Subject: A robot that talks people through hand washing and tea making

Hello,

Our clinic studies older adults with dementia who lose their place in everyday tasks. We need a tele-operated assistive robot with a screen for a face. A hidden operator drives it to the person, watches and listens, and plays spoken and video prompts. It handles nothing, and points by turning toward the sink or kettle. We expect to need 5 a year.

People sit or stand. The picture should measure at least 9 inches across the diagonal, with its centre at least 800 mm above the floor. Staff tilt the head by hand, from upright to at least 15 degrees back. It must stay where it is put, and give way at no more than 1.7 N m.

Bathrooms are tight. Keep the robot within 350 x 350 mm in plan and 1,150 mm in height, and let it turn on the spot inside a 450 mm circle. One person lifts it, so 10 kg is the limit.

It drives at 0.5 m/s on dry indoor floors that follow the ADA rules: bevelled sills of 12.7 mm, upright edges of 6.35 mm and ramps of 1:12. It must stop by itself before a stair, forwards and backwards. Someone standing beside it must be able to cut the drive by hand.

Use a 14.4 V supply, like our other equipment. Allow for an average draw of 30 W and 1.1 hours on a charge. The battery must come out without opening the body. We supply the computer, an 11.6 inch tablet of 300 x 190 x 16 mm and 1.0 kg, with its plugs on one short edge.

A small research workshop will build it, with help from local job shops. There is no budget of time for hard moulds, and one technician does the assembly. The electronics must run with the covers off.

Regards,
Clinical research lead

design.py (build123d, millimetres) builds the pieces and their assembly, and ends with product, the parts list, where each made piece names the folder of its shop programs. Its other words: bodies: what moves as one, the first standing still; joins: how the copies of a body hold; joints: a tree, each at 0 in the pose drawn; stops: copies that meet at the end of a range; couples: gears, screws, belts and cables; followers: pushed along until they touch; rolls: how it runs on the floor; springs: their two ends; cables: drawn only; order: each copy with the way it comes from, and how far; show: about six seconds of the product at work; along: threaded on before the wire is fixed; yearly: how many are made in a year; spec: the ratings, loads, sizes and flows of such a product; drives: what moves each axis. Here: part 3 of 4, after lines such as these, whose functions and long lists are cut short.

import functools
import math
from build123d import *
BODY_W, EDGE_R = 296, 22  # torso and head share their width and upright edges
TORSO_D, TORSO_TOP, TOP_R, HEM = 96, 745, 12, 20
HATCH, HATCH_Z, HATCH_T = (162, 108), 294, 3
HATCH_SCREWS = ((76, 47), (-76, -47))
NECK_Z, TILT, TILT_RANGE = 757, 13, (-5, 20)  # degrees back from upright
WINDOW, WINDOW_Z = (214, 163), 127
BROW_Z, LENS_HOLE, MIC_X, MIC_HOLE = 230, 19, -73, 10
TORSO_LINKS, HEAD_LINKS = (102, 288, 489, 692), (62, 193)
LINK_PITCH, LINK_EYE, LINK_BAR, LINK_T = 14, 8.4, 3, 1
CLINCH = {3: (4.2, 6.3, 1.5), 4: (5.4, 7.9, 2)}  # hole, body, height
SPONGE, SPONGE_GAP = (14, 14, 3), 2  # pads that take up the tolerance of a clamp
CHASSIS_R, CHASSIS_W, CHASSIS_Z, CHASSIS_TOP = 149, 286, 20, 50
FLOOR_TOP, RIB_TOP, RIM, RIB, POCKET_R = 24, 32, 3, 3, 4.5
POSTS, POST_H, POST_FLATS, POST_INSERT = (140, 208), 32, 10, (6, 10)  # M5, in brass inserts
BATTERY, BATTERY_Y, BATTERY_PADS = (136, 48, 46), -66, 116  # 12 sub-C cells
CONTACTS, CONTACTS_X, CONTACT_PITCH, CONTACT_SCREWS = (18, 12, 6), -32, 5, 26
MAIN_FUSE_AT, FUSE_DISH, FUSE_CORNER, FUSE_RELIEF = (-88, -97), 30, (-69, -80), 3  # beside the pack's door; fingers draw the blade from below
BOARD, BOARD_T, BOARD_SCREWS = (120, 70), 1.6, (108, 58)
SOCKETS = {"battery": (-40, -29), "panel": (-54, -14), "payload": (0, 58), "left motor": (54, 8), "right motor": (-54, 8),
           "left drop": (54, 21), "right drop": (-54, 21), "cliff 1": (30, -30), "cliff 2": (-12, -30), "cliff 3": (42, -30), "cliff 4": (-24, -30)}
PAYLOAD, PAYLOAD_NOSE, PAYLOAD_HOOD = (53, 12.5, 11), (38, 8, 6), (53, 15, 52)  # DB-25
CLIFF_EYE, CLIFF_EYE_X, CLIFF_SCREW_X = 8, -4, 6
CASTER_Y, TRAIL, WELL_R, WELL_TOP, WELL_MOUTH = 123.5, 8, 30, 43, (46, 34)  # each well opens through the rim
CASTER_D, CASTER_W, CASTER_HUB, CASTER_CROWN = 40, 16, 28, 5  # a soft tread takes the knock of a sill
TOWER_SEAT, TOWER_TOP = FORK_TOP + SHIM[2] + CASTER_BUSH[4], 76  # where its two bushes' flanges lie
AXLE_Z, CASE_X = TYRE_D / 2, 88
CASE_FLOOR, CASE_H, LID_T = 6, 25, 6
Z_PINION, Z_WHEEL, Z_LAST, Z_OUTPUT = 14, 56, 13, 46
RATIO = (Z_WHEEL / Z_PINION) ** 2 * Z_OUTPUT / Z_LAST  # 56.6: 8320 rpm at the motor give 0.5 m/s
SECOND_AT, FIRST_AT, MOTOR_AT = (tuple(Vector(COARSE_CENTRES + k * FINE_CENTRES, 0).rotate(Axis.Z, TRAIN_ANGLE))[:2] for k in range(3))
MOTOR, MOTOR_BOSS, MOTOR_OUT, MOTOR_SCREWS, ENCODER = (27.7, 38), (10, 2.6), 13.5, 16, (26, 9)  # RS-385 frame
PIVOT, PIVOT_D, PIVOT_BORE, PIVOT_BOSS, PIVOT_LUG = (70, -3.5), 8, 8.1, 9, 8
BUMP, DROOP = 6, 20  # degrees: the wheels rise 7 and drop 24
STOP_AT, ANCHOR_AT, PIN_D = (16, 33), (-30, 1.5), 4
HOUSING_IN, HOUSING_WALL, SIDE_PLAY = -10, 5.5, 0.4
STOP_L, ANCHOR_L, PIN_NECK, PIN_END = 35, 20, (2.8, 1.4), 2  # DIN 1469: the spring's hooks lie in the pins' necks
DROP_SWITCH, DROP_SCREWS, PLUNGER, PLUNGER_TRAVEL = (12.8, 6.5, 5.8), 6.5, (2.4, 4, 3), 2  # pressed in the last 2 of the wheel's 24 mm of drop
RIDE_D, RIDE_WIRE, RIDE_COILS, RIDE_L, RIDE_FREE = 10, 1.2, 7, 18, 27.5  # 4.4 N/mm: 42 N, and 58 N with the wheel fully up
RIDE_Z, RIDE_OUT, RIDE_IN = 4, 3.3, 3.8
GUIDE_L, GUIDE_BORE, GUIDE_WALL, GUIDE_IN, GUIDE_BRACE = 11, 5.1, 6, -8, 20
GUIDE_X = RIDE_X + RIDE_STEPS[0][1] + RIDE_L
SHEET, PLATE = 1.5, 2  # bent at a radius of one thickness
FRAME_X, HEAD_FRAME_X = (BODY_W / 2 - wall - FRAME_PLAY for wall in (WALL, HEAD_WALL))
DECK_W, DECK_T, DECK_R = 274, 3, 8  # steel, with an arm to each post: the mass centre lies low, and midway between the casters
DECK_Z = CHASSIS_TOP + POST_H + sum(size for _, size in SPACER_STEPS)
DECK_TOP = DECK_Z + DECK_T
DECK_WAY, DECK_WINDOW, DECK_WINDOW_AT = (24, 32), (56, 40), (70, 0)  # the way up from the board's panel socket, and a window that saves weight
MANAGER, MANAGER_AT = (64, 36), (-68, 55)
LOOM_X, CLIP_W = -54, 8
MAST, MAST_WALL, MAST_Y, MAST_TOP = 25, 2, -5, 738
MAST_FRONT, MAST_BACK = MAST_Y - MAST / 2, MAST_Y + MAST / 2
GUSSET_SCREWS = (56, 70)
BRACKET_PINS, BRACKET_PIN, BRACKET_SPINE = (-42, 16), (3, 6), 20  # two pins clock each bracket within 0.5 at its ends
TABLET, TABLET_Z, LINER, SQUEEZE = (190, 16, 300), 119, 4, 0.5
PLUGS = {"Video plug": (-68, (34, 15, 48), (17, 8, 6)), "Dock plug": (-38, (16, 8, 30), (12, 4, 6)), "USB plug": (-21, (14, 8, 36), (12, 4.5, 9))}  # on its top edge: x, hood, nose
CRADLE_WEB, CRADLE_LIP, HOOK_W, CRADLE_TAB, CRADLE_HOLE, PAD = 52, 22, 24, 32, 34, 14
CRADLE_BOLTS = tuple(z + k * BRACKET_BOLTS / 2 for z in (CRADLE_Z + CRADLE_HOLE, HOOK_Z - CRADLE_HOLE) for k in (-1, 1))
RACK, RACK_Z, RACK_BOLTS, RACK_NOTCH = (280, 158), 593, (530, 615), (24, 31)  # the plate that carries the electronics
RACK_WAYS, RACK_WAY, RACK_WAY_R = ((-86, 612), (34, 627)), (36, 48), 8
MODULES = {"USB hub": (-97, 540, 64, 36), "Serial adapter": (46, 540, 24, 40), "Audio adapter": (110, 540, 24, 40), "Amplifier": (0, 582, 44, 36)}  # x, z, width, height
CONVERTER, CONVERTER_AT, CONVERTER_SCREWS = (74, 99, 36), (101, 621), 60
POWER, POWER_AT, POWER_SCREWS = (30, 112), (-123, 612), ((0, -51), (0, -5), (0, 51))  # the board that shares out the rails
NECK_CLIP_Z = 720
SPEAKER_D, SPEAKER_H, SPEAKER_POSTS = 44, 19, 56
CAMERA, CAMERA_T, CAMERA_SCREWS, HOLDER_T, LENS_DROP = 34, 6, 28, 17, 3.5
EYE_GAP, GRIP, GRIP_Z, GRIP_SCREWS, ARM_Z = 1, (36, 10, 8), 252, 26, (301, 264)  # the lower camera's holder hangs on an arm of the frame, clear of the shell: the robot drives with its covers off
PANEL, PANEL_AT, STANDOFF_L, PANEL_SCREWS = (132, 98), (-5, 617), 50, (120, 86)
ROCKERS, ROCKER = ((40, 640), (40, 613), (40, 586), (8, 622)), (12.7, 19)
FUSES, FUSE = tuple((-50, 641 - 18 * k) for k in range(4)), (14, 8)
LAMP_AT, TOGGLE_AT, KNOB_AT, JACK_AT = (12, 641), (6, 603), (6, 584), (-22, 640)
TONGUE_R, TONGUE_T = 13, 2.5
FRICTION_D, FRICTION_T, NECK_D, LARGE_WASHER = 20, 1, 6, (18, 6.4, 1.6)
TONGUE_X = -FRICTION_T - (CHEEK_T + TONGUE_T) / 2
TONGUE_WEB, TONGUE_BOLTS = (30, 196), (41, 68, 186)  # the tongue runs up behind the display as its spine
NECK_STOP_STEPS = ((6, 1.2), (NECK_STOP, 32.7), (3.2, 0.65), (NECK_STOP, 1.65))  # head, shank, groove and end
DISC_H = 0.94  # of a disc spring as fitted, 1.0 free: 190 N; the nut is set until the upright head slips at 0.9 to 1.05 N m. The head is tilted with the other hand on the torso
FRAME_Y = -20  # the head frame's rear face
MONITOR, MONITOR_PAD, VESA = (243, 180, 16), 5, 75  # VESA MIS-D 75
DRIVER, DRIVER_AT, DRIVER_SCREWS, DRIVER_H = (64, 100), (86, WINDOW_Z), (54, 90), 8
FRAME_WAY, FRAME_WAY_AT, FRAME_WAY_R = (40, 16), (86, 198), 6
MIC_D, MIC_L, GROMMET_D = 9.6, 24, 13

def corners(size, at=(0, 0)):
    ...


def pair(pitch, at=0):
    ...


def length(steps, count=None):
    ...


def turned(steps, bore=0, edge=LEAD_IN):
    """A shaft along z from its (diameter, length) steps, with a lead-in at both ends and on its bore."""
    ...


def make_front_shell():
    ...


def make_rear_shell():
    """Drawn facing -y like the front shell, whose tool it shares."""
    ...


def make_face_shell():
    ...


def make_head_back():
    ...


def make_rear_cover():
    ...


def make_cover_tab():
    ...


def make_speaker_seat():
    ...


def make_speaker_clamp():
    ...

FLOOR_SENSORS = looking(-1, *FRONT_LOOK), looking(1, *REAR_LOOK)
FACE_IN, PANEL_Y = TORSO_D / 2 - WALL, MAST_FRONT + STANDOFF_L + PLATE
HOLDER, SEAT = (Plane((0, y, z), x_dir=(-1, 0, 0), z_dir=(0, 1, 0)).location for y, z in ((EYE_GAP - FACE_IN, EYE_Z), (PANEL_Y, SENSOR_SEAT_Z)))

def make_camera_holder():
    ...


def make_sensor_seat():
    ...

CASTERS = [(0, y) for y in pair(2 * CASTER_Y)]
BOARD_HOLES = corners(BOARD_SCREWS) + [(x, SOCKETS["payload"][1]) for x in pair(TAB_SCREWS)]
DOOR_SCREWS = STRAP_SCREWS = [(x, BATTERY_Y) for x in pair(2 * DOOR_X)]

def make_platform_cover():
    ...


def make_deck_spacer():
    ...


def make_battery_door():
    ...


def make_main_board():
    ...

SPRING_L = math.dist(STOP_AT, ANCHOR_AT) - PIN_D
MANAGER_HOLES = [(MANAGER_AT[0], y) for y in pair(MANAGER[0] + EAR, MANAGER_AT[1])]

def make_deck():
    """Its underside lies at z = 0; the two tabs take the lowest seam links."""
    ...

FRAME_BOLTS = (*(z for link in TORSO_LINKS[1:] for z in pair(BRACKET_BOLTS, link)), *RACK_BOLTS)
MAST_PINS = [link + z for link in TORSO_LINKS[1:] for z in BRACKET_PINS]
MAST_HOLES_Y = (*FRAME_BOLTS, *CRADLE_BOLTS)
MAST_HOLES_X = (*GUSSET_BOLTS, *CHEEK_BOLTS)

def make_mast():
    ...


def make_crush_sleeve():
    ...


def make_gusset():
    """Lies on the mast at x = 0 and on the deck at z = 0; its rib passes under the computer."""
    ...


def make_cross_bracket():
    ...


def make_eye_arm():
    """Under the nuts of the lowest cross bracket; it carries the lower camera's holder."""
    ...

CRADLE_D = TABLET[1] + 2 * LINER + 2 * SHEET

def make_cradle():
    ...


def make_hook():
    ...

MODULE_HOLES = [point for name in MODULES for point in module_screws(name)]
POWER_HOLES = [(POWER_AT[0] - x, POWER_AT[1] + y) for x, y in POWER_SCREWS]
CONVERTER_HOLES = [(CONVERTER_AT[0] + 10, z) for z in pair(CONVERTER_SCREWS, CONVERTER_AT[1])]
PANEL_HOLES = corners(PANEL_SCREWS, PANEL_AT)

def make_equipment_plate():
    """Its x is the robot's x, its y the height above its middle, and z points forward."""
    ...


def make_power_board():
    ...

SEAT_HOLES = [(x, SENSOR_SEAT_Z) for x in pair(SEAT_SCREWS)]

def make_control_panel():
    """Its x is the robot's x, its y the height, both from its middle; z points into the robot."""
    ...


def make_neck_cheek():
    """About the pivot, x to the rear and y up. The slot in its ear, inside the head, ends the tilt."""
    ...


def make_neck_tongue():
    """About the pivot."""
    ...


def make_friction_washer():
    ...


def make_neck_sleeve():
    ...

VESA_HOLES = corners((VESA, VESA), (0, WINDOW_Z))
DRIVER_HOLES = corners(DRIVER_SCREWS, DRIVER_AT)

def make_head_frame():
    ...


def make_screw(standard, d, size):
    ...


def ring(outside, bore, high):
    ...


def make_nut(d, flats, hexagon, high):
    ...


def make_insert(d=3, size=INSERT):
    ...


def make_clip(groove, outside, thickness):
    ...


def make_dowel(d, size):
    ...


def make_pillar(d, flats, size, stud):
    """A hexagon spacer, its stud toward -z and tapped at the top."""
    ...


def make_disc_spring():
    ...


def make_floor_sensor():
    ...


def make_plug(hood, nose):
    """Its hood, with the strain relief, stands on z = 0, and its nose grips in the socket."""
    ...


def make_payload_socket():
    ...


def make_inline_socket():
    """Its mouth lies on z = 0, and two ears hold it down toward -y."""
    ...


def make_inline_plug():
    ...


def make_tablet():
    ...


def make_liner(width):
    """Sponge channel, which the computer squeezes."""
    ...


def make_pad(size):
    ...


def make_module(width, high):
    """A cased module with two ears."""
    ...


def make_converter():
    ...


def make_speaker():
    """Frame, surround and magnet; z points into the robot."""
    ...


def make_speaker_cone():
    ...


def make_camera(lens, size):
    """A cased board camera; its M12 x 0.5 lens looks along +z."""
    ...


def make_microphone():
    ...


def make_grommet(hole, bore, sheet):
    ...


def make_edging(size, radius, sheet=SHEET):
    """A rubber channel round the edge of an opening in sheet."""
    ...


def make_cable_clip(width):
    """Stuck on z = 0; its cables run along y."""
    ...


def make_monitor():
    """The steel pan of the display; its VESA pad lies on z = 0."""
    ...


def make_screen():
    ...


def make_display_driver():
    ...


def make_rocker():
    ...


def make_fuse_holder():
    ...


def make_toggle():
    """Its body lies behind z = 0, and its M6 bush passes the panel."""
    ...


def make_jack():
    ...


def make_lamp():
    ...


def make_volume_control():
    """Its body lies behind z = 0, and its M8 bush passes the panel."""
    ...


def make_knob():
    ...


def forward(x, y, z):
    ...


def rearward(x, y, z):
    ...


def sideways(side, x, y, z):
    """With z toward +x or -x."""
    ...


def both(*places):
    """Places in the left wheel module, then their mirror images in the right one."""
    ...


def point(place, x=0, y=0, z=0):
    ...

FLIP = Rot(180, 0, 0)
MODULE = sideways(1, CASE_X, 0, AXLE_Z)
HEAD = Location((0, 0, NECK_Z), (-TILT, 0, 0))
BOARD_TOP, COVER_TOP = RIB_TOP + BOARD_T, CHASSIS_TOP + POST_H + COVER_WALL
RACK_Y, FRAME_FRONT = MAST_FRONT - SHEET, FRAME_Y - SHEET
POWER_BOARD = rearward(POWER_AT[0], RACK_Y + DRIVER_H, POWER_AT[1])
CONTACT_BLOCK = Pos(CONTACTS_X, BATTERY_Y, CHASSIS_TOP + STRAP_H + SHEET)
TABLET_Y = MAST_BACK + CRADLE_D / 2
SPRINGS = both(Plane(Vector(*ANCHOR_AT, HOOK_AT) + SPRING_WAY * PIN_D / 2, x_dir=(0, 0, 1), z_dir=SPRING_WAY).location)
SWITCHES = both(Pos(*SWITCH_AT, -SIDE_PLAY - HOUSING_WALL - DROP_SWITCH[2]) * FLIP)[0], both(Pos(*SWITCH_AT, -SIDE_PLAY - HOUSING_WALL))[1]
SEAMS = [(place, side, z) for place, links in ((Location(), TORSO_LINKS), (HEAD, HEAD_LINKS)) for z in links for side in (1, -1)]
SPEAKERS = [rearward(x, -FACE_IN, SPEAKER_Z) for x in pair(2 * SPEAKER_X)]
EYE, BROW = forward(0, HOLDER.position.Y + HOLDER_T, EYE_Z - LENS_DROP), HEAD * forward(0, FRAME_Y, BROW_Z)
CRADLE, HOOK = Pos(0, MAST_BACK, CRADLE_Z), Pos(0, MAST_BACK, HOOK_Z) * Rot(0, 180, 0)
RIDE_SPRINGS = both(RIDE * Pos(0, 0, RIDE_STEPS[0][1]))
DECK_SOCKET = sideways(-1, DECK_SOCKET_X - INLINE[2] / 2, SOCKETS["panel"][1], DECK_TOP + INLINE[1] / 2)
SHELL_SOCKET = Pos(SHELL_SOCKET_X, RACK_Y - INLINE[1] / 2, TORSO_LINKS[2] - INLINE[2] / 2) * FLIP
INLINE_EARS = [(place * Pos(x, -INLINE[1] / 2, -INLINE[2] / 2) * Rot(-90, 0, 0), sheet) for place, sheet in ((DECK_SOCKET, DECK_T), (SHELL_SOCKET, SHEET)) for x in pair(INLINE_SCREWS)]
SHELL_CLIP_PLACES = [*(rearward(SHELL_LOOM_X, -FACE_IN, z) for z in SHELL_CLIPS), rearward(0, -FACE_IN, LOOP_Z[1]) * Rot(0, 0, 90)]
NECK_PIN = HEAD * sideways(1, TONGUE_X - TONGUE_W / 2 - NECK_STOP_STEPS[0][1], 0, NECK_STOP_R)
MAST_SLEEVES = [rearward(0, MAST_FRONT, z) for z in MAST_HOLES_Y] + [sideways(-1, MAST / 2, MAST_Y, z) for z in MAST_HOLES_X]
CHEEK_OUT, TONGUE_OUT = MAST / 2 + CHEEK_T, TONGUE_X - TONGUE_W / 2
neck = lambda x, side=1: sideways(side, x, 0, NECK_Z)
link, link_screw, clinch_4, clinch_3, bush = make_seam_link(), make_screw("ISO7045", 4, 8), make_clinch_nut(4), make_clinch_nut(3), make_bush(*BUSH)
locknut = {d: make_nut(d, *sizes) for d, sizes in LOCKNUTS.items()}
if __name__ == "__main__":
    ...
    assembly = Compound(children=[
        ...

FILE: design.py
        *[CONTACT_BLOCK * Pos(x, 0, 2) * make_screw("TAPPING", 2.2, 4.5) for x in pair(CONTACT_SCREWS)],  # Contact screw
        Pos(0, BATTERY_Y, FLOOR_TOP - PLATE) * make_battery_door(),  # Battery door-1
        *[Pos(*at, FLOOR_TOP) * FLIP * make_insert() for at in DOOR_SCREWS],  # Door insert
        *[Pos(*at, FLOOR_TOP - PLATE) * FLIP * make_screw("ISO7380", 3, 6) for at in DOOR_SCREWS],  # Door screw
        *[Pos(*at, CHASSIS_TOP + SHEET) * make_screw("ISO7380", 3, 10) for at in STRAP_SCREWS],  # Strap screw
        Pos(0, 0, RIB_TOP) * make_main_board(),  # Main board-1
        Pos(*SOCKETS["payload"], BOARD_TOP) * make_payload_socket(),  # Payload socket-1
        Pos(*SOCKETS["payload"], BOARD_TOP + PAYLOAD[2]) * make_plug(PAYLOAD_HOOD, PAYLOAD_NOSE),  # Payload plug-1
        *[Pos(*at, BOARD_TOP) * make_screw("ISO7380", 3, 10) for at in BOARD_HOLES],  # Board screw
        *[Pos(*at, CHASSIS_TOP) * make_insert(5, POST_INSERT) for at in corners(POSTS)],  # Post insert
        *[Pos(*at, CHASSIS_TOP) * make_pillar(5, POST_FLATS, POST_H, 8) for at in corners(POSTS)],  # Post
        Location() * make_platform_cover(),  # Platform cover-1
        *[Pos(*at, DECK_Z) * FLIP * make_deck_spacer() for at in corners(POSTS)],  # Deck spacer
        Pos(0, 0, DECK_Z) * make_deck(),  # Deck-1
        *[Pos(*at, DECK_TOP) * make_screw("ISO7380", 5, 20) for at in corners(POSTS)],  # Deck screw
        *[Pos(*at, DECK_Z) * FLIP * clinch_4 for at in corners(GUSSET_SCREWS, (0, MAST_Y))],  # Deck nut
        Pos(*SOCKETS["panel"], DECK_Z) * make_edging(DECK_WAY, DECK_R, DECK_T),  # Loom grommet-1
        Pos(*MANAGER_AT, DECK_TOP) * Rot(0, 0, 90) * make_module(*MANAGER),  # Battery manager-1
        *[Pos(*at, DECK_Z) * FLIP * clinch_3 for at in MANAGER_HOLES],  # Manager nut
        *[Pos(*at, DECK_TOP + 2) * make_screw("ISO7380", 3, 8) for at in MANAGER_HOLES],  # Manager screw
        DECK_SOCKET * make_inline_socket(),  # Deck socket-1
        DECK_SOCKET * make_inline_plug(),  # Deck plug-1
        SHELL_SOCKET * make_inline_socket(),  # Shell socket-1
        SHELL_SOCKET * make_inline_plug(),  # Shell plug-1
        *[place * Pos(0, 0, -sheet) * FLIP * clinch_3 for place, sheet in INLINE_EARS],  # Socket nut
        *[place * Pos(0, 0, 2) * make_screw("ISO7380", 3, 8) for place, _ in INLINE_EARS],  # Socket screw
        Pos(0, MAST_Y) * make_mast(),  # Mast-1
        *[place * make_crush_sleeve() for place in MAST_SLEEVES],  # Crush sleeve
        *[rearward(0, RACK_Y - 0.5, z) * make_dowel(*BRACKET_PIN) for z in MAST_PINS],  # Bracket pin
        *[Pos(0, MAST_Y, DECK_TOP) * Rot(0, 0, turn) * Pos(MAST / 2, 0) * make_gusset() for turn in (0, 180)],  # Gusset
        *[Pos(*at, DECK_TOP + PLATE) * make_screw("ISO7380", 4, 8) for at in corners(GUSSET_SCREWS, (0, MAST_Y))],  # Gusset screw
        *[sideways(-1, -CHEEK_OUT, MAST_Y, z) * make_screw("ISO7380", 5, 40) for z in MAST_HOLES_X],  # Mast bolt
        *[sideways(1, CHEEK_OUT, MAST_Y, z) * locknut[5] for z in MAST_HOLES_X],  # Mast nut
        *[Pos(0, 0, z) * make_cross_bracket() for z in TORSO_LINKS[1:]],  # Cross bracket
        *[rearward(0, MAST_BACK, z) * make_screw("ISO7380", 4, 35) for z in FRAME_BOLTS],  # Frame bolt
        *[forward(0, RACK_Y - SHEET * (z in FRAME_BOLTS[:2]), z) * locknut[4] for z in FRAME_BOLTS],  # Frame nut
        CRADLE * make_cradle(),  # Cradle-1
        HOOK * make_hook(),  # Hook-1
        CRADLE * make_liner(TABLET[0] - 10),  # Cradle liner-1
        *[CRADLE * sideways(-side, side * (TABLET[0] / 2 + LINER), CRADLE_D / 2, CRADLE_TAB - PAD / 2 - 1) * make_pad((PAD, PAD, LINER + SQUEEZE)) for side in (1, -1)],  # Cradle pad
        HOOK * make_liner(HOOK_W),  # Hook liner-1
        *[rearward(0, MAST_BACK + SHEET, z) * clinch_4 for z in CRADLE_BOLTS],  # Cradle nut
        *[forward(0, MAST_FRONT, z) * ring(9, 4.3, 0.8) for z in CRADLE_BOLTS],  # Cradle washer
        *[forward(0, MAST_FRONT - 0.8, z) * make_screw("ISO7380", 4, 30) for z in CRADLE_BOLTS],  # Cradle bolt
        Pos(0, TABLET_Y, TABLET_Z) * make_tablet(),  # Tablet computer-1
        Pos(PLUGS["Video plug"][0], TABLET_Y, TABLET_Z + TABLET[2]) * make_plug(*PLUGS["Video plug"][1:]),  # Video plug-1
        Pos(PLUGS["Dock plug"][0], TABLET_Y, TABLET_Z + TABLET[2]) * make_plug(*PLUGS["Dock plug"][1:]),  # Dock plug-1
        Pos(PLUGS["USB plug"][0], TABLET_Y, TABLET_Z + TABLET[2]) * make_plug(*PLUGS["USB plug"][1:]),  # USB plug-1
        forward(0, MAST_FRONT, RACK_Z) * make_equipment_plate(),  # Equipment plate-1
        *[forward(x, MAST_FRONT, z) * make_edging(RACK_WAY, RACK_WAY_R) for x, z in RACK_WAYS],  # Plate edging
        *[place * make_cable_clip(CLIP_W) for z in TORSO_LINKS[1:3] for place in (rearward(LOOM_X, MAST_FRONT, z), forward(-LOOM_X, RACK_Y, z), forward(LOOM_X, RACK_Y, z))],  # Loom clip
        rearward(0, MAST_BACK, NECK_CLIP_Z) * make_cable_clip(23),  # Neck clip-1
        forward(MODULES["USB hub"][0], RACK_Y, MODULES["USB hub"][1]) * make_module(*MODULES["USB hub"][2:]),  # USB hub-1
        forward(MODULES["Serial adapter"][0], RACK_Y, MODULES["Serial adapter"][1]) * make_module(*MODULES["Serial adapter"][2:]),  # Serial adapter-1
        forward(MODULES["Audio adapter"][0], RACK_Y, MODULES["Audio adapter"][1]) * make_module(*MODULES["Audio adapter"][2:]),  # Audio adapter-1
        forward(MODULES["Amplifier"][0], RACK_Y, MODULES["Amplifier"][1]) * make_module(*MODULES["Amplifier"][2:]),  # Amplifier-1
        *[forward(x, RACK_Y - 2, z) * make_screw("TAPPING", 2.9, 6.5) for x, z in MODULE_HOLES],  # Ear screw
        *[rearward(x, RACK_Y, z) * ring(CLINCH[3][0], 3, DRIVER_H) for x, z in POWER_HOLES],  # Power standoff
        POWER_BOARD * make_power_board(),  # Power board-1
        *[POWER_BOARD * Pos(*at, BOARD_T) * make_screw("ISO7380", 3, 6) for at in POWER_SCREWS],  # Power screw
        rearward(CONVERTER_AT[0], MAST_FRONT, CONVERTER_AT[1]) * make_converter(),  # Converter-1
        *[forward(x, RACK_Y, z) * make_screw("ISO7380", 3, 6) for x, z in CONVERTER_HOLES],  # Converter screw
        *[forward(x, RACK_Y, z) * clinch_3 for x, z in PANEL_HOLES],  # Pillar nut
        *[rearward(x, MAST_FRONT, z) * make_pillar(3, 5.5, STANDOFF_L, 6) for x, z in PANEL_HOLES],  # Panel pillar
        forward(PANEL_AT[0], PANEL_Y, PANEL_AT[1]) * make_control_panel(),  # Control panel-1
        *[rearward(x, PANEL_Y, z) * make_screw("ISO7380", 3, 8) for x, z in PANEL_HOLES],  # Panel screw
        *[rearward(x, PANEL_Y, z) * Rot(0, 0, 90) * make_rocker() for x, z in ROCKERS],  # Rocker switch
        *[rearward(x, PANEL_Y, z) * make_fuse_holder() for x, z in FUSES],  # Fuse holder
        Pos(*MAIN_FUSE_AT, RIB_TOP - PLATE) * FLIP * make_fuse_holder(),  # Fuse holder-5
        rearward(LAMP_AT[0], PANEL_Y - PLATE - 1, LAMP_AT[1]) * make_lamp(),  # Power lamp-1
        rearward(TOGGLE_AT[0], PANEL_Y - PLATE, TOGGLE_AT[1]) * make_toggle(),  # Toggle switch-1
        rearward(TOGGLE_AT[0], PANEL_Y, TOGGLE_AT[1]) * make_nut(6, 10, 3.2, 3.2),  # Toggle nut-1
        rearward(KNOB_AT[0], PANEL_Y - PLATE, KNOB_AT[1]) * make_volume_control(),  # Volume control-1
        rearward(KNOB_AT[0], PANEL_Y, KNOB_AT[1]) * make_nut(8, 13, 4, 4),  # Panel nut-1
        rearward(KNOB_AT[0], PANEL_Y + 5.5, KNOB_AT[1]) * make_knob(),  # Knob-1
        rearward(JACK_AT[0], PANEL_Y, JACK_AT[1]) * make_jack(),  # Charging socket-1

        forward(JACK_AT[0], PANEL_Y - PLATE, JACK_AT[1]) * make_nut(8, 13, 4, 4),  # Panel nut-2
        SEAT * make_sensor_seat(),  # Sensor seat-1
        *[forward(x, PANEL_Y - PLATE, z) * make_screw("TAPPING", 2.2, 9.5) for x, z in SEAT_HOLES],  # Seat screw
        *[place * make_floor_sensor() for place in FLOOR_SENSORS],  # Floor sensor
        *[neck(x) * make_neck_cheek() for x in (-CHEEK_OUT, MAST / 2)],  # Neck cheek
        HEAD * Pos(TONGUE_X, 0) * make_neck_tongue(),  # Neck tongue-1
        *[neck(x - FRICTION_T) * make_friction_washer() for x in (-CHEEK_OUT, MAST / 2)],  # Friction washer
        neck(-MAST / 2) * make_neck_sleeve(),  # Neck sleeve-1
        neck(TONGUE_OUT, -1) * ring(*LARGE_WASHER),  # Neck washer-1
        neck(TONGUE_OUT - LARGE_WASHER[2], -1) * make_screw("ISO7380", NECK_D, 45),  # Neck bolt-1
        *[neck(CHEEK_OUT + DISC_H, side) * make_disc_spring() for side in (-1, 1)],  # Disc spring
        neck(CHEEK_OUT + 2 * DISC_H) * locknut[NECK_D],  # Neck nut-1
        NECK_PIN * turned(NECK_STOP_STEPS),  # Neck stop-1
        NECK_PIN * Pos(0, 0, length(NECK_STOP_STEPS, 2)) * Rot(0, 0, -90) * make_clip(3.2, 7, 0.6),  # Stop clip-1
        HEAD * make_head_frame(),  # Head frame-1
        *[HEAD * forward(TONGUE_X, FRAME_FRONT, z) * make_screw("ISO7380", 5, 12) for z in TONGUE_BOLTS],  # Tongue bolt
        *[HEAD * rearward(TONGUE_X, FRAME_Y + TONGUE_T, z) * locknut[5] for z in TONGUE_BOLTS],  # Tongue nut
        HEAD * forward(0, FRAME_FRONT, WINDOW_Z) * make_monitor(),  # Display-1
        HEAD * forward(0, FRAME_FRONT - MONITOR_PAD - MONITOR[2], WINDOW_Z) * make_screen(),  # Screen-1
        *[HEAD * rearward(x, FRAME_Y, z) * make_screw("ISO7380", 4, 8) for x, z in VESA_HOLES],  # Display screw
        *[HEAD * rearward(x, FRAME_FRONT, z) * ring(CLINCH[3][0], 3, DRIVER_H) for x, z in DRIVER_HOLES],  # Driver standoff
        HEAD * rearward(DRIVER_AT[0], FRAME_FRONT + DRIVER_H, DRIVER_AT[1]) * make_display_driver(),  # Display driver-1
        *[HEAD * rearward(x, FRAME_FRONT + DRIVER_H + BOARD_T, z) * make_screw("ISO7380", 3, 6) for x, z in DRIVER_HOLES],  # Driver screw
        BROW * make_camera(17, 25),  # Top camera-1
        EYE * make_camera(14, 16),  # Lower camera-1
        *[EYE * Pos(x, 0, -CAMERA_T) * FLIP * make_screw("TAPPING", 2.2, 13) for x in pair(CAMERA_SCREWS)],  # Camera screw
        *[BROW * Pos(x, 0, -CAMERA_T) * FLIP * make_screw("TAPPING", 2.2, 9.5) for x in pair(CAMERA_SCREWS)],  # Brow screw
        HEAD * forward(FRAME_WAY_AT[0], FRAME_Y, FRAME_WAY_AT[1]) * make_edging(FRAME_WAY, FRAME_WAY_R),  # Head edging-1
        HEAD * forward(MIC_X, FRAME_Y, BROW_Z) * make_grommet(GROMMET_D, MIC_D - 0.3, SHEET),  # Grommet-1
        HEAD * forward(MIC_X, FRAME_FRONT, BROW_Z) * make_microphone(),  # Microphone-1
        Location() * make_front_shell(),  # Front shell-1
        Rot(0, 0, 180) * make_rear_shell(),  # Rear shell-1
        HEAD * make_face_shell(),  # Face shell-1
        HEAD * Rot(0, 0, 180) * make_head_back(),  # Head back-1
        HOLDER * make_camera_holder(),  # Camera holder-1
        Location() * make_eye_arm(),  # Eye arm-1
        *[rearward(x, HOLDER.position.Y + GRIP[2] + SHEET, GRIP_Z) * make_screw("TAPPING", 2.9, 6.5) for x in pair(GRIP_SCREWS)],  # Holder screw
        *[place * make_cable_clip(CLIP_W) for place in SHELL_CLIP_PLACES],  # Shell clip
        *[place * make_speaker_seat() for place in SPEAKERS],  # Speaker seat
        *[place * make_speaker() for place in SPEAKERS],  # Speaker
        *[place * make_speaker_cone() for place in SPEAKERS],  # Speaker cone
        *[place * Pos(0, 0, SPEAKER_H + SPONGE_GAP) * FLIP * make_pad(SPONGE) for place in SPEAKERS],  # Speaker pad
        *[place * Pos(0, 0, SPEAKER_H + SPONGE_GAP) * make_speaker_clamp() for place in SPEAKERS],  # Speaker clamp
        *[place * Pos(0, y, SPEAKER_H + SPONGE_GAP + SHEET) * make_screw("TAPPING", 2.9, 9.5) for place in SPEAKERS for y in pair(SPEAKER_POSTS)],  # Speaker screw
        *[forward(x, FACE_IN, HATCH_Z + z) * make_cover_tab() for x, z in HATCH_SCREWS],  # Cover tab
        *[rearward(x, FACE_IN, HATCH_Z + z) * make_insert() for x, z in HATCH_SCREWS],  # Cover insert
        rearward(0, TORSO_D / 2, HATCH_Z) * make_rear_cover(),  # Rear cover-1
        *[rearward(x, TORSO_D / 2 + HATCH_T, HATCH_Z + z) * make_screw("ISO7380", 3, 10) for x, z in HATCH_SCREWS],  # Cover screw
        *[place * sideways(side, side * BODY_W / 2, 0, z) * link for place, side, z in SEAMS],  # Seam link
        *[place * sideways(side, side * (BODY_W / 2 + LINK_T), y, z) * link_screw for place, side, z in SEAMS for y in pair(LINK_PITCH)],  # Link screw
        *[place * sideways(-side, side * ((HEAD_FRAME_X if z in HEAD_LINKS else FRAME_X) - (DECK_T if z == TORSO_LINKS[0] else SHEET)), y, z) * clinch_4 for place, side, z in SEAMS for y in pair(LINK_PITCH)],  # Link nut
    ])


# ================================================================ pieces
def made(name, material, finish, folder=None):
    return {name: {"folder": folder or name.lower().replace(" ", "_"), "material": material, "finish": finish}}


def bought(name, what, finish=None, **more):
    return {name: {"bought": what, **({"finish": finish} if finish else {}), **more}}


def thread(d, pitch, at, depth, male=False):
    return {"male": male, "d": d, "pitch": pitch, "from": list(at), "to": [*at[:2], at[2] + depth]}


IVORY, BLACK, GREY = "#e6e0c8 plastic", "black plastic", "dark grey plastic"
ALUMINIUM, ACETAL, STEEL = "aluminium 5052-H32", "acetal (POM)", "free-cutting steel 11SMnPb30"
MOTOR_NAME = "RS-385 brushed motor 12 V, 10000 rpm, 7 mN m at 0.7 A, with magnetic encoder"
DISPLAY_NAME = "open-frame LCD 10.4 inch 1024 x 768, 12 V 8 W, VESA 75"
CASTER_NAME = "castor wheel 40 x 16 for a 5 mm axle, 25 kg, with a crowned polyurethane tread of 80 Shore A"
SPEAKER_NAME = "speaker 44 mm 4 ohm 3 W with aluminium cone"
PIECES = {name: piece for entry in (
    *(made(name, "ABS", IVORY) for name in ("Front shell", "Rear shell", "Face shell", "Head back", "Rear cover")),
    *(made(name, "ABS", GREY) for name in ("Chassis", "Platform cover")),
    *(made(name, "PA12", BLACK) for name in ("Left wheel housing", "Right wheel housing", "Wheel", "Caster tower", "Speaker seat", "Camera holder", "Sensor seat", "Cover tab")),
    *(made(name, ACETAL, GREY) for name in ("Left gear case", "Right gear case", "Left gear lid", "Right gear lid")),
    made("Friction washer", "PET", GREY),
    *(made(name, ACETAL, "white plastic") for name in ("Gear wheel", "Output gear")),
    *(made(name, STEEL, "steel") for name in ("First shaft", "Second shaft", "Axle", "Caster stem", "Cross shaft", "Ride plunger")),
    *(made(name, ALUMINIUM, "aluminium") for name in ("Gusset", "Cross bracket", "Cradle", "Hook", "Eye arm", "Equipment plate", "Battery strap", "Battery door", "Speaker clamp", "Head frame", "Neck tongue")),
    made("Control panel", ALUMINIUM, "#2e2c28 paint"),
    made("Deck", "galvanised steel DX51D", "zinc steel"),
    *(made(name, "stainless steel 304", "stainless steel") for name in ("Seam link", "Neck cheek")),
    made("Mast", "aluminium 6063-T6", "aluminium"),
    *(made(name, "aluminium 6061-T6", "aluminium") for name in ("Neck sleeve", "Crush sleeve", "Deck spacer")),
    made("Caster fork", "aluminium 6061-T6", "black paint"),
    made("Motor pinion", "brass C360", "brass"),
    *(made(name, "spring steel", "steel") for name in ("Suspension spring", "Ride spring")),
    *(made(name, "FR4", "green plastic") for name in ("Main board", "Power board")),
    bought("Motor", MOTOR_NAME, "zinc steel", material="steel", grams=80, threads=[thread(2.5, 0.45, (0, y, 0), -5) for y in pair(MOTOR_SCREWS)]),
    bought("Motor rotor", MOTOR_NAME, "steel", material="steel", grams=1.4),
    bought("Tyre", "treaded tyre 65 x 16 for robot vacuum wheels", "black rubber", material="rubber", grams=16),
    bought("Caster wheel", CASTER_NAME, GREY, material="PA6", grams=9),
    bought("Caster tread", CASTER_NAME, "black rubber", material="TPU", grams=10),
    bought("Axle bush", "self-lubricating polymer flanged bush 6 x 8 x 6, flange 12 x 1", GREY, material="PA6-GF30", grams=0.3),
    bought("Caster bush", "self-lubricating polymer flanged bush 8 x 10 x 8, flange 15 x 1", GREY, material="PA6-GF30", grams=0.5),
    *(bought(name, f"grooved pin with neck DIN 1469 C, {PIN_D} x {size}", "steel", material="steel", grams=size / 10) for name, size in (("Stop pin", STOP_L), ("Anchor pin", ANCHOR_L))),
    *(bought(name, what, "steel", material="steel", grams=grams) for name, what, grams in (
        ("Lid dowel", "grooved pin ISO 8745 3 x 10", 0.6), ("Drive pin", "coiled spring pin ISO 8748 2.5 x 12", 0.4), ("Bracket pin", "coiled spring pin ISO 8748 3 x 6", 0.3),
        ("Cross pin", "coiled spring pin ISO 8748 3 x 16", 0.7), ("Caster shim", "shim ring DIN 988 8 x 14 x 1", 0.8), ("Neck stop", "clevis pin 4 x 35 with a groove for its clip", 3.7))),
    bought("Switch screw", "thread-forming screw for plastics 2 x 10", "zinc steel", material="steel", grams=0.3, threads=[thread(2, -0.9, (0, 0, 0), -10, True)]),
    *(bought(name, "self-adhesive EPDM sponge pad 14 x 14 x 3", "black rubber", material="foam", grams=0.1) for name in ("Speaker pad", "Battery pad")),
    *(bought(name, "rubber edging for 1.5 mm sheet, cut to length", "black rubber", material="rubber", grams=grams) for name, grams in (("Plate edging", 1.5), ("Head edging", 1))),
    *(bought(name, f"self-adhesive cable clip, {width} wide inside", BLACK, material="PA6", grams=1) for name, width in (("Loom clip", CLIP_W), ("Shell clip", CLIP_W), ("Neck clip", 23))),
    *(bought(name, "subminiature detector switch 30 V 0.1 A, 3 mm travel", finish, material="PBT-GF30", grams=grams) for name, finish, grams in (("Drop switch", BLACK, 1), ("Drop plunger", "red plastic", 0.1))),
    bought("Cliff sensor", "infrared cliff sensor 5 V 20 mA", BLACK, material="ABS", grams=4, threads=[thread(3, 0.5, (CLIFF_SCREW_X, 0, 0), 8)]),
    bought("Floor sensor", "multi-zone time-of-flight floor sensor, 45 degree field, 1.5 m, open-collector output, 5 V 60 mA", BLACK, material="ABS", grams=1),
    bought("Battery", "NiMH battery pack 14.4 V 3000 mAh with thermal cut-out, thermistor, a key groove and three sunk contact plates", "#b4d878 plastic", material="ABS", grams=720),
    bought("Battery contacts", "battery connector, 3 spring pins, 10 A, 3 mm travel", BLACK, material="PBT-GF30", grams=4),
    bought("Battery manager", "NiMH charge and load controller, 12 cells: 24 V in with reverse guard, 1.5 A charge, thermistor input, 10 A load cut at 12 V",
           "aluminium", material="aluminium 6061-T6", grams=60),
    bought("Payload socket", "D-sub socket DB-25, upright", "zinc steel", material="steel", grams=12),
    *(bought(name, what, finish, material="PVC", grams=grams) for name, what, finish, grams in (
        ("Payload plug", "D-sub plug DB-25 with hood", GREY, 35), ("Video plug", "VGA plug DE-15, moulded on its lead", "blue plastic", 22),
        ("Dock plug", "docking plug, moulded on its lead: 12 V and the power key", BLACK, 5), ("USB plug", "USB A plug, moulded on its lead", BLACK, 6))),
    *(bought(f"{name} {half}", f"keyed wire-to-wire {half}, {ways}", "white plastic", material="PA6", grams=grams)
      for name, ways in (("Deck", "4 ways, 13 A"), ("Shell", "12 ways, 3 A")) for half, grams in (("socket", 6), ("plug", 4))),
    bought("Post", "hexagon spacer M5 x 32, 10 across flats, male and female", "brass", material="brass C360", grams=21, threads=[thread(5, 0.8, (0, 0, 0), -8, True), thread(5, 0.8, (0, 0, POST_H), -10)]),
    bought("Panel pillar", "hexagon spacer M3 x 50, male and female", "aluminium", material="aluminium 6061-T6", grams=3.5, threads=[thread(3, 0.5, (0, 0, 0), -6, True), thread(3, 0.5, (0, 0, STANDOFF_L), -10)]),
    bought("Tablet computer", "tablet computer 11.6 inch with its own battery; its docking socket takes 12 V 1.5 A and a power key", "aluminium", material="aluminium 6061-T6", grams=1000),
    bought("Cradle liner", "EPDM sponge channel 24 x 19, 180 long", "black rubber", material="foam", grams=12),
    bought("Cradle pad", "EPDM sponge pad 14 x 14 x 4.5", "black rubber", material="foam", grams=0.2),
    bought("Hook liner", "EPDM sponge channel 24 x 19, 24 long", "black rubber", material="foam", grams=2),
    bought("USB hub", "powered USB hub, 4 ports, 5 V 2 A", BLACK, material="ABS", grams=45),
    bought("Serial adapter", "USB to 5 V serial adapter, 0.1 W", "blue plastic", material="ABS", grams=15),
    bought("Audio adapter", "USB audio adapter 5 V 0.3 W", GREY, material="ABS", grams=15),
    bought("Amplifier", "class D amplifier module 12 V, 2 x 3 W", "aluminium", material="aluminium 6061-T6", grams=35),
    bought("Converter", "enclosed DC-DC converter 9 to 36 V in, 12 V 4 A and 5 V 2 A out", "#55575c paint", material="aluminium 5052-H32", grams=260,
           threads=[thread(3, 0.5, (CONVERTER_AT[0] - x, z - CONVERTER_AT[1], 0), 6) for x, z in CONVERTER_HOLES]),
    bought("Rocker switch", "SWITCH rocker", BLACK),
    bought("Fuse holder", "snap-in holder with mini blade fuse, 32 V, to 10 A", BLACK, material="PA6", grams=4),
    bought("Power lamp", "LED lamp 5 mm with built-in resistor, 12 to 18 V", "green plastic", material="PC", grams=0.3),
    bought("Toggle switch", "miniature toggle switch, momentary, 30 V 3 A", "chrome", material="brass C360", grams=5, threads=[thread(6, 0.75, (0, 0, 0), 7, True)]),
    bought("Volume control", "stereo potentiometer 10 k, 16 mm, knurled shaft", "steel", material="steel", grams=10, threads=[thread(8, 1, (0, 0, 0), 7, True)]),
    bought("Knob", "fluted push-on knob 20 mm", BLACK, material="ABS", grams=3),
    bought("Charging socket", "JACK 5.5x2.1"),
    bought("Neck washer", "large washer ISO 7093 M6", "zinc steel", material="steel", grams=3),
    bought("Disc spring", "disc spring DIN 2093 A 12.5 (12.5 x 6.2 x 0.7)", "blackened steel", material="spring steel", grams=0.5),
    bought("Display", DISPLAY_NAME, "zinc steel", material="steel", grams=430, threads=[thread(4, 0.7, (*at, 0), 8) for at in corners((VESA, VESA))]),
    bought("Screen", DISPLAY_NAME, "#26262a plastic", material="glass", grams=190),
    bought("Display driver", "LCD driver board, VGA to LVDS, 12 V 2 W", "green plastic", material="FR4", grams=50),
    bought("Top camera", "USB camera with fisheye lens, 5 V 1 W", BLACK, material="ABS", grams=28),
    bought("Lower camera", "USB camera, 5 V 1 W", BLACK, material="ABS", grams=20),
    bought("Microphone", "electret microphone in a 9.6 mm tube", BLACK, material="aluminium 6061-T6", grams=5),
    bought("Grommet", "rubber grommet 9.5 x 13", "black rubber", material="rubber", grams=1),
    bought("Loom grommet", "rubber edging for 3 mm sheet, cut to length", "black rubber", material="rubber", grams=1.5),
    bought("Speaker", SPEAKER_NAME, BLACK, material="steel", grams=44),
    bought("Speaker cone", SPEAKER_NAME, "#a08c60 paint", material="aluminium 5052-H32", grams=1),
    bought("Link screw", "ISO7045 M4x8", "#7a7040 paint"),
    bought("Neck bolt", "ISO7380 M6x45", "zinc steel"),
    *(bought(name, size, "blackened steel") for name, size in (("Cover screw", "ISO7380 M3x10"), ("Panel screw", "ISO7380 M3x8"))),
    *(bought(name, size) for size, names in {
        "ISO4762 M3x12": ["Lid screw"], "ISO7045 M2.5x10": ["Motor screw"], "ISO7380 M3x6": ["Converter screw", "Driver screw", "Door screw", "Power screw"],
        "ISO7380 M3x8": ["Wheel screw", "Manager screw", "Socket screw"], "ISO7380 M3x10": ["Strap screw", "Board screw", "Sensor screw"], "ISO7380 M4x8": ["Gusset screw", "Display screw"],
        "ISO7380 M4x30": ["Cradle bolt"], "ISO7380 M4x35": ["Frame bolt"], "ISO7380 M5x12": ["Tongue bolt"], "ISO7380 M5x20": ["Deck screw"], "ISO7380 M5x40": ["Mast bolt"],
        "TAPPING 2.2x4.5": ["Contact screw"], "TAPPING 2.2x9.5": ["Brow screw", "Seat screw"], "TAPPING 2.2x13": ["Camera screw"],
        "TAPPING 2.9x6.5": ["Ear screw", "Holder screw"], "TAPPING 2.9x9.5": ["Speaker screw"], "TAPPING 3.5x13": ["Module screw"], "TAPPING 3.5x19": ["Tower screw"],
        "ISO10511 M4": ["Frame nut"], "ISO7040 M5": ["Mast nut", "Tongue nut"], "ISO7040 M6": ["Neck nut"], "ISO4035 M6x0.75": ["Toggle nut"], "ISO4035 M8x1": ["Panel nut"],
        "CLINCH M3": ["Pillar nut", "Manager nut", "Socket nut"], "CLINCH M4": ["Link nut", "Deck nut", "Cradle nut"], "STANDOFF M3x8": ["Driver standoff", "Power standoff"],
        "INSERT M3x4": ["Cover insert", "Door insert"], "INSERT M5x10": ["Post insert"], "ISO7089 M4": ["Cradle washer"],
        "ISO2338 5x24": ["Caster pin"], "DIN6799 6": ["Caster clip"], "DIN6799 4": ["Ride clip"], "DIN6799 3.2": ["Stop clip"],
    }.items() for name in names),
) for name, piece in entry.items()}


# ================================================================ bodies, joints and order of assembly
def copies(name, count=1, batch=0, first=1):
    """The names of count copies of a piece; batch 1 is the next count of them."""
    return [f"{name}-{first + batch * count + k}" for k in range(count)]


def put(names, way=None, travel=40):
    return {"put": [names] if isinstance(names, str) else names, **({"from": list(way), "travel": travel} if way else {})}


def group(name, *steps):
    return {"group": name, "steps": list(steps)}


ABOVE, BELOW, FRONT, REAR, LEFT, RIGHT = (0, 0, 1), (0, 0, -1), (0, -1, 0), (0, 1, 0), (1, 0, 0), (-1, 0, 0)
HEAD_FRONT, HEAD_REAR, HEAD_TOP = (point(Rot(-TILT, 0, 0), *way) for way in (FRONT, REAR, ABOVE))
BODIES = {"base": ["Chassis-1"], "arms": ["Cross shaft-1"]}
JOINS, JOINTS, STOPS, COUPLES, FOLLOWERS, DRIVES, SPRING_ENDS, ORDER = ([] for _ in range(8))


def hinge(name, on, moves, at, axis=LEFT, **more):
    JOINTS.append({"name": name, "type": "hinge", "on": on, "moves": moves, "at": list(at), "axis": list(axis), **more})


def join(how, host, names):
    JOINS.extend([name, host, how] for name in names)


hinge("suspension", "base", "arms", point(MODULE, *PIVOT, HOUSING_IN / 2), range=[-BUMP, DROOP], lifted=True)
for k, (side, out, inward) in enumerate((("left", LEFT, RIGHT), ("right", RIGHT, LEFT))):
    one = lambda name: f"{name}-{k + 1}"
    some = lambda name, count: copies(name, count, k)
    at = lambda centre, z: point(both(Pos(*centre, z))[k])
    case, lid, housing = (f"{side.title()} {name}-1" for name in ("gear case", "gear lid", "wheel housing"))
    bushes, wheels = some("Axle bush", 2), some("Gear wheel", 2)
    BODIES["arms"] += [case, lid, *bushes, *some("Lid dowel", 2), *some("Lid screw", 3), one("Motor"), *some("Motor screw", 2), one("Stop pin"), one("Cross pin")]
    BODIES |= {
        f"{side} wheel": [one(name) for name in ("Axle", "Output gear", "Drive pin", "Wheel", "Tyre", "Wheel screw")],
        f"{side} second shaft": [one("Second shaft"), wheels[1]],
        f"{side} first shaft": [one("First shaft"), wheels[0]],
        f"{side} rotor": [one("Motor rotor"), one("Motor pinion")],
        f"{side} plunger": [one("Drop plunger")],
        f"{side} ride plunger": [one("Ride plunger"), one("Ride clip")]}
    join("press", case, [bushes[0], *some("Lid dowel", 2), one("Stop pin"), "Cross shaft-1", one("Cross pin")])
    for host, name in ((lid, bushes[1]), (housing, one("Anchor pin")), ("Cross shaft-1", one("Cross pin")), (one("Axle"), one("Output gear")), (one("Axle"), one("Drive pin")),
                       (one("Second shaft"), wheels[1]), (one("First shaft"), wheels[0])):
        join("press", host, [name])
    join("press", one("Wheel"), [one("Tyre")])  # stretched on between the rim's flanges
    join("glue", one("Motor rotor"), [one("Motor pinion")])  # with retaining compound
    for name, centre in (("wheel", (0, 0)), ("second shaft", SECOND_AT), ("first shaft", FIRST_AT), ("rotor", MOTOR_AT)):
        hinge(f"{side} {name}", "arms", f"{side} {name}", at(centre, CASE_H / 2 if name != "rotor" else 0))
    JOINTS.append({"name": f"{side} drop switch", "type": "slide", "on": "base", "moves": f"{side} plunger", "at": point(SWITCHES[k], 0, -DROP_SWITCH[1] / 2, -DROP_SWITCH[2] / 2),
                   "axis": list(BELOW), "range": [0, PLUNGER_TRAVEL]})
    FOLLOWERS.append({"joint": f"{side} drop switch", "between": [one("Drop plunger"), one("Stop pin")], "toward": -1})
    JOINTS.append({"name": f"{side} ride", "type": "slide", "on": "base", "moves": f"{side} ride plunger", "at": at((GUIDE_X + GUIDE_L / 2, MOTOR_AT[1]), RIDE_Z),
                   "axis": list(REAR), "range": [-RIDE_OUT, RIDE_IN]})
    FOLLOWERS.append({"joint": f"{side} ride", "between": [one("Ride plunger"), case], "toward": -1})
    STOPS += [{"joint": joint, "at": end, "between": [one(name), housing]} for joint, end, name in (
        ("suspension", -BUMP, "Stop pin"), ("suspension", DROOP, "Stop pin"), (f"{side} ride", -RIDE_OUT, "Ride clip"), (f"{side} ride", RIDE_IN, "Ride plunger"))]
    COUPLES += [{"follows": f"{side} {follows}", "drive": f"{side} {drive}", "ratio": ratio, "between": between} for follows, drive, ratio, between in (
        ("second shaft", "wheel", -Z_OUTPUT / Z_LAST, [one("Second shaft"), one("Output gear")]),
        ("first shaft", "second shaft", -Z_WHEEL / Z_PINION, [one("First shaft"), wheels[1]]),
        ("rotor", "first shaft", -Z_WHEEL / Z_PINION, [one("Motor pinion"), wheels[0]]))]
    # 7 mN m rated and 21 mN m at the bridge's 2 A limit, through three stages that pass 80%; the controller ramps at 0.5 m/s2
    DRIVES.append({"joint": f"{side} wheel", "by": [one("Motor"), one("Motor rotor")], "rated": round(0.007 * RATIO * 0.8, 2), "peak": round(0.021 * RATIO * 0.8, 2),
                   "speed": round(math.degrees(500 / AXLE_Z)), "brake": False})
    SPRING_ENDS += [{"copy": one("Suspension spring"), "from": ["base", point(SPRINGS[k])], "to": ["arms", point(SPRINGS[k], z=SPRING_L)]},
                    {"copy": one("Ride spring"), "from": [f"{side} ride plunger", point(RIDE_SPRINGS[k])], "to": ["base", point(RIDE_SPRINGS[k], z=RIDE_L)]}]
    ORDER += [
        group(f"{side} motor", put([one("Motor"), one("Motor rotor")]), put(one("Motor pinion"), out, 10)),
        group(f"{side} first pair", put(one("First shaft")), put(wheels[0], inward, 15)),
        group(f"{side} second pair", put(one("Second shaft")), put(wheels[1], inward, 20)),
        group(f"{side} output", put(one("Axle")), put(one("Output gear"), out, 30)),
        group(f"{side} lid", put(lid), put(bushes[1], inward, 10)),
        group(f"{side} tyred wheel", put(one("Wheel")), put(one("Tyre"), out, 20)),
        group(f"{side} gearbox", put(case), put([bushes[0], *some("Lid dowel", 2)], out, 30), put(f"@{side} motor", inward, 20), put(some("Motor screw", 2), out),
              put(f"@{side} first pair", out), put(f"@{side} second pair", out), put(f"@{side} output", out), put(f"@{side} lid", out), put(some("Lid screw", 3), out, 20),
              put(one("Drive pin"), FRONT, 15), put(f"@{side} tyred wheel", out, 20), put(one("Wheel screw"), out, 15)),
        group(f"{side} housing", put(housing), put(one("Anchor pin"), inward, 15), put([one("Drop switch"), one("Drop plunger")], inward, 15), put(some("Switch screw", 2), inward, 15),
              put(one("Ride spring"), FRONT, 10), put(one("Ride plunger"), FRONT, 38), put(one("Ride clip"), out, 10))]
ORDER.append(group("drive unit", put("@left gearbox"), put("Cross shaft-1", RIGHT, 30), put("@left housing", RIGHT, 220), put("@right housing", RIGHT, 50), put("@right gearbox", RIGHT, 80),
                   put(copies("Cross pin", 2), BELOW, 20), *(put(f"{name}-{k}", way, travel) for name, travel in (("Stop pin", 30), ("Suspension spring", 15)) for k, way in ((1, RIGHT), (2, LEFT)))))

for k, (end, (_, y)) in enumerate(zip(("front", "rear"), CASTERS)):
    one = lambda name: f"{name}-{k + 1}"
    bushes, shims, wheel = copies("Caster bush", 2, k), copies("Caster shim", 2, k), [one("Caster wheel"), one("Caster tread")]
    BODIES |= {f"{end} fork": [one("Caster fork"), one("Caster stem"), one("Caster pin"), one("Caster clip"), *shims], f"{end} caster": wheel}
    join("press", one("Caster fork"), [one("Caster stem"), one("Caster pin")])
    join("press", one("Caster tower"), bushes)
    hinge(f"{end} swivel", "base", f"{end} fork", (0, y, (TOWER_SEAT + TOWER_TOP) / 2), ABOVE)
    hinge(f"{end} caster", f"{end} fork", f"{end} caster", (0, y - TRAIL, CASTER_D / 2))
    ORDER += [group(f"{end} tower", put(one("Caster tower")), put(bushes[0], BELOW, 20), put(bushes[1], ABOVE, 10)),
              group(f"{end} caster unit", put(one("Caster fork")), put(one("Caster stem"), BELOW, 70), put(wheel, BELOW, 30), put(one("Caster pin"), LEFT, 30), put(shims[0], ABOVE, 30))]

BODIES["head"] = [name for piece, count in (("Neck tongue", 1), ("Neck stop", 1), ("Stop clip", 1), ("Head frame", 1), ("Tongue bolt", 3), ("Tongue nut", 3), ("Head edging", 1), ("Brow screw", 2), ("Display", 1), ("Screen", 1), ("Display screw", 4),
                                            ("Driver standoff", 4), ("Display driver", 1), ("Driver screw", 4), ("Top camera", 1), ("Grommet", 1), ("Microphone", 1), ("Face shell", 1), ("Head back", 1))
                  for name in copies(piece, count)] + copies("Seam link", 4, 2) + copies("Link screw", 8, 2) + copies("Link nut", 8, 2)
NECK_RANGE = [TILT_RANGE[0] - TILT, TILT_RANGE[1] - TILT]
hinge("neck tilt", "base", "head", (0, 0, NECK_Z), RIGHT, range=NECK_RANGE, holds_by=["Friction washer-1", "Neck tongue-1"])
STOPS += [{"joint": "neck tilt", "at": angle, "between": ["Neck stop-1", "Neck cheek-1"]} for angle in NECK_RANGE]

for host, names in (("Deck-1", copies("Deck nut", 4) + copies("Link nut", 4) + copies("Manager nut", 2) + copies("Socket nut", 2)), ("Cross bracket-2", copies("Socket nut", 2, 1)),
                    ("Mast-1", copies("Bracket pin", 6)), ("Cradle-1", copies("Cradle nut", 2)), ("Hook-1", copies("Cradle nut", 2, 1)),
                    *((f"Cross bracket-{k}", copies("Link nut", 4, k)) for k in (1, 2, 3)), ("Head frame-1", copies("Link nut", 8, 2) + copies("Driver standoff", 4)),
                    ("Equipment plate-1", copies("Pillar nut", 4) + copies("Power standoff", 3)), ("Volume control-1", ["Knob-1"]), ("Grommet-1", ["Microphone-1"]),
                    ("Tablet computer-1", [f"{name}-1" for name in PLUGS]), *((f"{name} socket-1", [f"{name} plug-1"]) for name in ("Payload", "Deck", "Shell"))):
    join("press", host, names)
for host, names in (("Cover tab-1", ["Cover insert-1"]), ("Cover tab-2", ["Cover insert-2"]), ("Chassis-1", copies("Door insert", 2) + copies("Post insert", 4))):
    join("press", host, names)  # melted in with a hot tip
join("solder", "Main board-1", ["Payload socket-1"])
join("snap", "Control panel-1", copies("Rocker switch", 4) + copies("Fuse holder", 4))
join("snap", "Head frame-1", ["Grommet-1", "Head edging-1"])
join("snap", "Equipment plate-1", copies("Plate edging", 2))
join("snap", "Deck-1", ["Loom grommet-1"])
join("snap", "Chassis-1", ["Fuse holder-5"])
for host, names in (("Front shell-1", [*copies("Speaker seat", 2), *copies("Shell clip", 3)]), ("Rear shell-1", copies("Cover tab", 2)), ("Control panel-1", ["Power lamp-1"]),
                    ("Cradle-1", ["Cradle liner-1", *copies("Cradle pad", 2)]), ("Hook-1", ["Hook liner-1"]), ("Battery strap-1", copies("Battery pad", 2)), ("Mast-1", ["Neck clip-1"]),
                    ("Camera holder-1", ["Floor sensor-1"]), ("Sensor seat-1", ["Floor sensor-2"]), *((f"Neck cheek-{k}", [f"Friction washer-{k}"]) for k in (1, 2)),
                    *((f"Speaker clamp-{k}", [f"Speaker pad-{k}"]) for k in (1, 2)), *((f"Cross bracket-{k + 1}", copies("Loom clip", 3, k)) for k in (0, 1))):
    join("glue", host, names)


def link_nuts(levels):
    """The steps that press the seam links' nuts into their tabs, from inside."""
    return [put([name for level in levels for name in copies("Link nut", 2, 2 * level + k)], way, 10) for k, way in enumerate((RIGHT, LEFT))]


def seam(levels):
    """The steps that close both side seams."""
    return [step for k, way in enumerate((LEFT, RIGHT)) for step in (
        put([f"Seam link-{2 * level + k + 1}" for level in levels], way, 10), put([name for level in levels for name in copies("Link screw", 2, 2 * level + k)], way, 15))]


# Screws in metal threads that have no locknut carry a dry nylon locking patch, which leaves ABS unharmed, and the posts are set with epoxy
# The gears, pivots, plungers and stems go in with grease
ORDER += [
    group("board", put("Main board-1"), put("Payload socket-1", ABOVE, 10)),
    group("deck", put("Deck-1"), put(copies("Deck nut", 4) + copies("Manager nut", 2) + copies("Socket nut", 2), BELOW, 10), put("Loom grommet-1", ABOVE, 10), *link_nuts([0]),
          put("Battery manager-1", ABOVE, 20), put(copies("Manager screw", 2), ABOVE, 20)),
    group("mast", put("Mast-1"), put(copies("Crush sleeve", len(MAST_HOLES_Y)) + copies("Bracket pin", 6), FRONT, 30), put(copies("Crush sleeve", len(MAST_HOLES_X), first=len(MAST_HOLES_Y) + 1), LEFT, 30)),
    *(group(f"bracket {k}", put(f"Cross bracket-{k}"), *link_nuts([k])) for k in (1, 3)),
    group("bracket 2", put("Cross bracket-2"), *link_nuts([2]), put(copies("Socket nut", 2, 1), REAR, 10)),
    group("cradle", put("Cradle-1"), put(copies("Cradle nut", 2), REAR, 10), put("Cradle liner-1", ABOVE, 60), put(copies("Cradle pad", 2), ABOVE, 20)),
    group("hook", put("Hook-1"), put(copies("Cradle nut", 2, 1), REAR, 10), put("Hook liner-1", LEFT, 30)),
    group("electronics", put("Equipment plate-1"), put(copies("Pillar nut", 4) + copies("Power standoff", 3) + copies("Plate edging", 2), FRONT, 10), put([f"{name}-1" for name in MODULES], FRONT, 20), put(copies("Ear screw", 8), FRONT, 20),
          put(["Power board-1", "Converter-1"], REAR, 20), put(copies("Power screw", 3), REAR, 20), put(copies("Converter screw", 2), FRONT, 15), put(copies("Panel pillar", 4), REAR, 15)),
    group("rear sensor", put("Sensor seat-1"), put("Floor sensor-2", Plane(FLOOR_SENSORS[1]).z_dir, 15)),
    group("eye", put("Camera holder-1"), put("Floor sensor-1", Plane(FLOOR_SENSORS[0]).z_dir, 25), put("Lower camera-1", REAR), put(copies("Camera screw", 2), REAR),
          put("Eye arm-1", REAR, 20), put(copies("Holder screw", 2), REAR, 15)),
    group("panel", put("Control panel-1"), put("@rear sensor", REAR, 15), put(copies("Seat screw", 2), FRONT, 15), put([*copies("Rocker switch", 4), *copies("Fuse holder", 4), "Charging socket-1"], REAR, 25),
          put(["Power lamp-1", "Toggle switch-1", "Volume control-1", "Panel nut-2"], FRONT, 20), put(["Toggle nut-1", "Panel nut-1"], REAR, 20), put("Knob-1", REAR, 10)),
    # the hinge is stacked on the bench, on its side; its nut is set last, once the cheeks are bolted to the mast
    *(group(f"cheek {k}", put(f"Neck cheek-{k}"), put(f"Friction washer-{k}", RIGHT, 10)) for k in (1, 2)),
    group("neck", put("Neck tongue-1"), put("@cheek 1", REAR), put("Neck sleeve-1", REAR, 30), put("Neck washer-1", RIGHT, 10), put(["Neck bolt-1", "Neck stop-1"], RIGHT, 50),
          put("@cheek 2", LEFT, 20), put("Stop clip-1", HEAD_TOP, 10), put("Disc spring-1", LEFT, 15), put("Disc spring-2", LEFT, 15), put("Neck nut-1", LEFT, 15)),
    group("head works", put("Head frame-1"), *link_nuts([4, 5]), put(copies("Driver standoff", 4), HEAD_FRONT, 15), put("@neck", HEAD_REAR, 20),
          put(copies("Tongue bolt", 3), HEAD_FRONT, 20), put(copies("Tongue nut", 3), HEAD_REAR), put(["Grommet-1", "Head edging-1"], HEAD_FRONT, 10), put("Microphone-1", HEAD_FRONT, 20),
          put(["Display-1", "Screen-1"], HEAD_FRONT, 20), put([*copies("Display screw", 4), "Display driver-1", "Top camera-1"], HEAD_REAR), put(copies("Driver screw", 4) + copies("Brow screw", 2), HEAD_REAR, 20)),
    *(group(f"clamp {k}", put(f"Speaker clamp-{k}"), put(f"Speaker pad-{k}", FRONT, 10)) for k in (1, 2)),
    group("strap", put("Battery strap-1"), put(copies("Battery pad", 2), BELOW, 30), put("Battery contacts-1", ABOVE, 10), put(copies("Contact screw", 2), ABOVE, 15)),
    group("front", put("Front shell-1"), put(copies("Speaker seat", 2) + copies("Shell clip", 3), REAR, 60), put(["Speaker-1", "Speaker cone-1"], REAR, 60), put(["Speaker-2", "Speaker cone-2"], REAR, 60),
          put("@clamp 1", REAR), put("@clamp 2", REAR), put(copies("Speaker screw", 4), REAR)),
    *(group(f"tab {k}", put(f"Cover tab-{k}"), put(f"Cover insert-{k}", REAR, 10)) for k in (1, 2)),
    group("back", put("Rear shell-1"), put("@tab 1", FRONT, 60), put("@tab 2", FRONT, 60)),
    # the platform
    put("Chassis-1"), put(["Fuse holder-5", *copies("Door insert", 2)], BELOW, 30), put(copies("Post insert", 4), ABOVE, 15),
    put("@front tower", ABOVE, 15), put("@rear tower", ABOVE, 15), put(copies("Tower screw", 8), ABOVE, 25),
    put("@front caster unit", BELOW, 65), put("@rear caster unit", BELOW, 65), put(["Caster shim-2", "Caster shim-4"], ABOVE, 10), put(copies("Caster clip", 2), RIGHT, 15),
    put("@drive unit", ABOVE, 60), put(copies("Module screw", 6), BELOW, 20),
    put(copies("Cliff sensor", 4), ABOVE, 60), put("@board", ABOVE, 60), put(copies("Sensor screw", 4), BELOW, 15), put("@strap", ABOVE),
    put(copies("Strap screw", 2) + copies("Board screw", 6) + copies("Post", 4), ABOVE, 60),
    # every small socket of the board is plugged now, in the open; the deck's socket is led up on its wires through cover and deck
    put("Platform cover-1", ABOVE, 45), put(copies("Deck spacer", 4), ABOVE, 10),
    # the frame and what it carries
    put("@deck", ABOVE, 20), put([*copies("Deck screw", 4), "Deck socket-1"], ABOVE, 20), put(copies("Socket screw", 2), ABOVE, 15),
    put(copies("Gusset", 2), ABOVE, 20), put(copies("Gusset screw", 4), ABOVE, 15), put("@mast", ABOVE, 100),
    put(copies("Mast bolt", 2), RIGHT, 45), put(copies("Mast nut", 2), LEFT, 15),
    *(put(f"@bracket {k}", FRONT) for k in (1, 2, 3)), put(copies("Frame bolt", 6), REAR), put("@eye", FRONT), put(copies("Frame nut", 6), FRONT, 15),
    put("@cradle", REAR, 20), put(copies("Cradle washer", 4), FRONT, 10), put(copies("Cradle bolt", 2), FRONT),
    put("Tablet computer-1", ABOVE, 60), put("@hook", LEFT, 115), put(copies("Cradle bolt", 2, 1), FRONT),
    put("@electronics", FRONT, 60), put(copies("Frame bolt", 2, 3), REAR), put(copies("Frame nut", 2, 3), FRONT, 15),
    put("@panel", REAR, 30), put(copies("Panel screw", 4), REAR, 15),
    put(["Loom clip-1", "Loom clip-4", "Neck clip-1"], REAR, 15), put(["Loom clip-2", "Loom clip-3", "Loom clip-5", "Loom clip-6"], FRONT, 15), put("Payload plug-1", ABOVE, 60),
    put("Deck plug-1", RIGHT, 15), put("Shell socket-1", FRONT, 15), put(copies("Socket screw", 2, 1), FRONT, 15),
    {"put": [f"{name}-1" for name in PLUGS], "path": [[0, 0, 15], [0, 60, 0]]},
    # the head goes on, and comes off, by two bolts; then the shells
    put("@head works", ABOVE, 60), put(copies("Mast bolt", 2, 1), RIGHT, 45), put(copies("Mast nut", 2, 1), LEFT, 15),
    # the front shell is plugged in as it stands before the robot
    put("@back", REAR, 170), put("Shell plug-1", BELOW, 15), put("@front", FRONT, 170), *seam([0, 1, 2, 3]), put("Head back-1", HEAD_REAR, 60), put("Face shell-1", HEAD_FRONT, 60), *seam([4, 5]),

    put("Rear cover-1", REAR, 10), put(copies("Cover screw", 2), REAR, 15),
    # the pack goes in last, and is changed the same way
    put("Battery-1", BELOW, 60), put("Battery door-1", BELOW, 10), put(copies("Door screw", 2), BELOW, 15)]
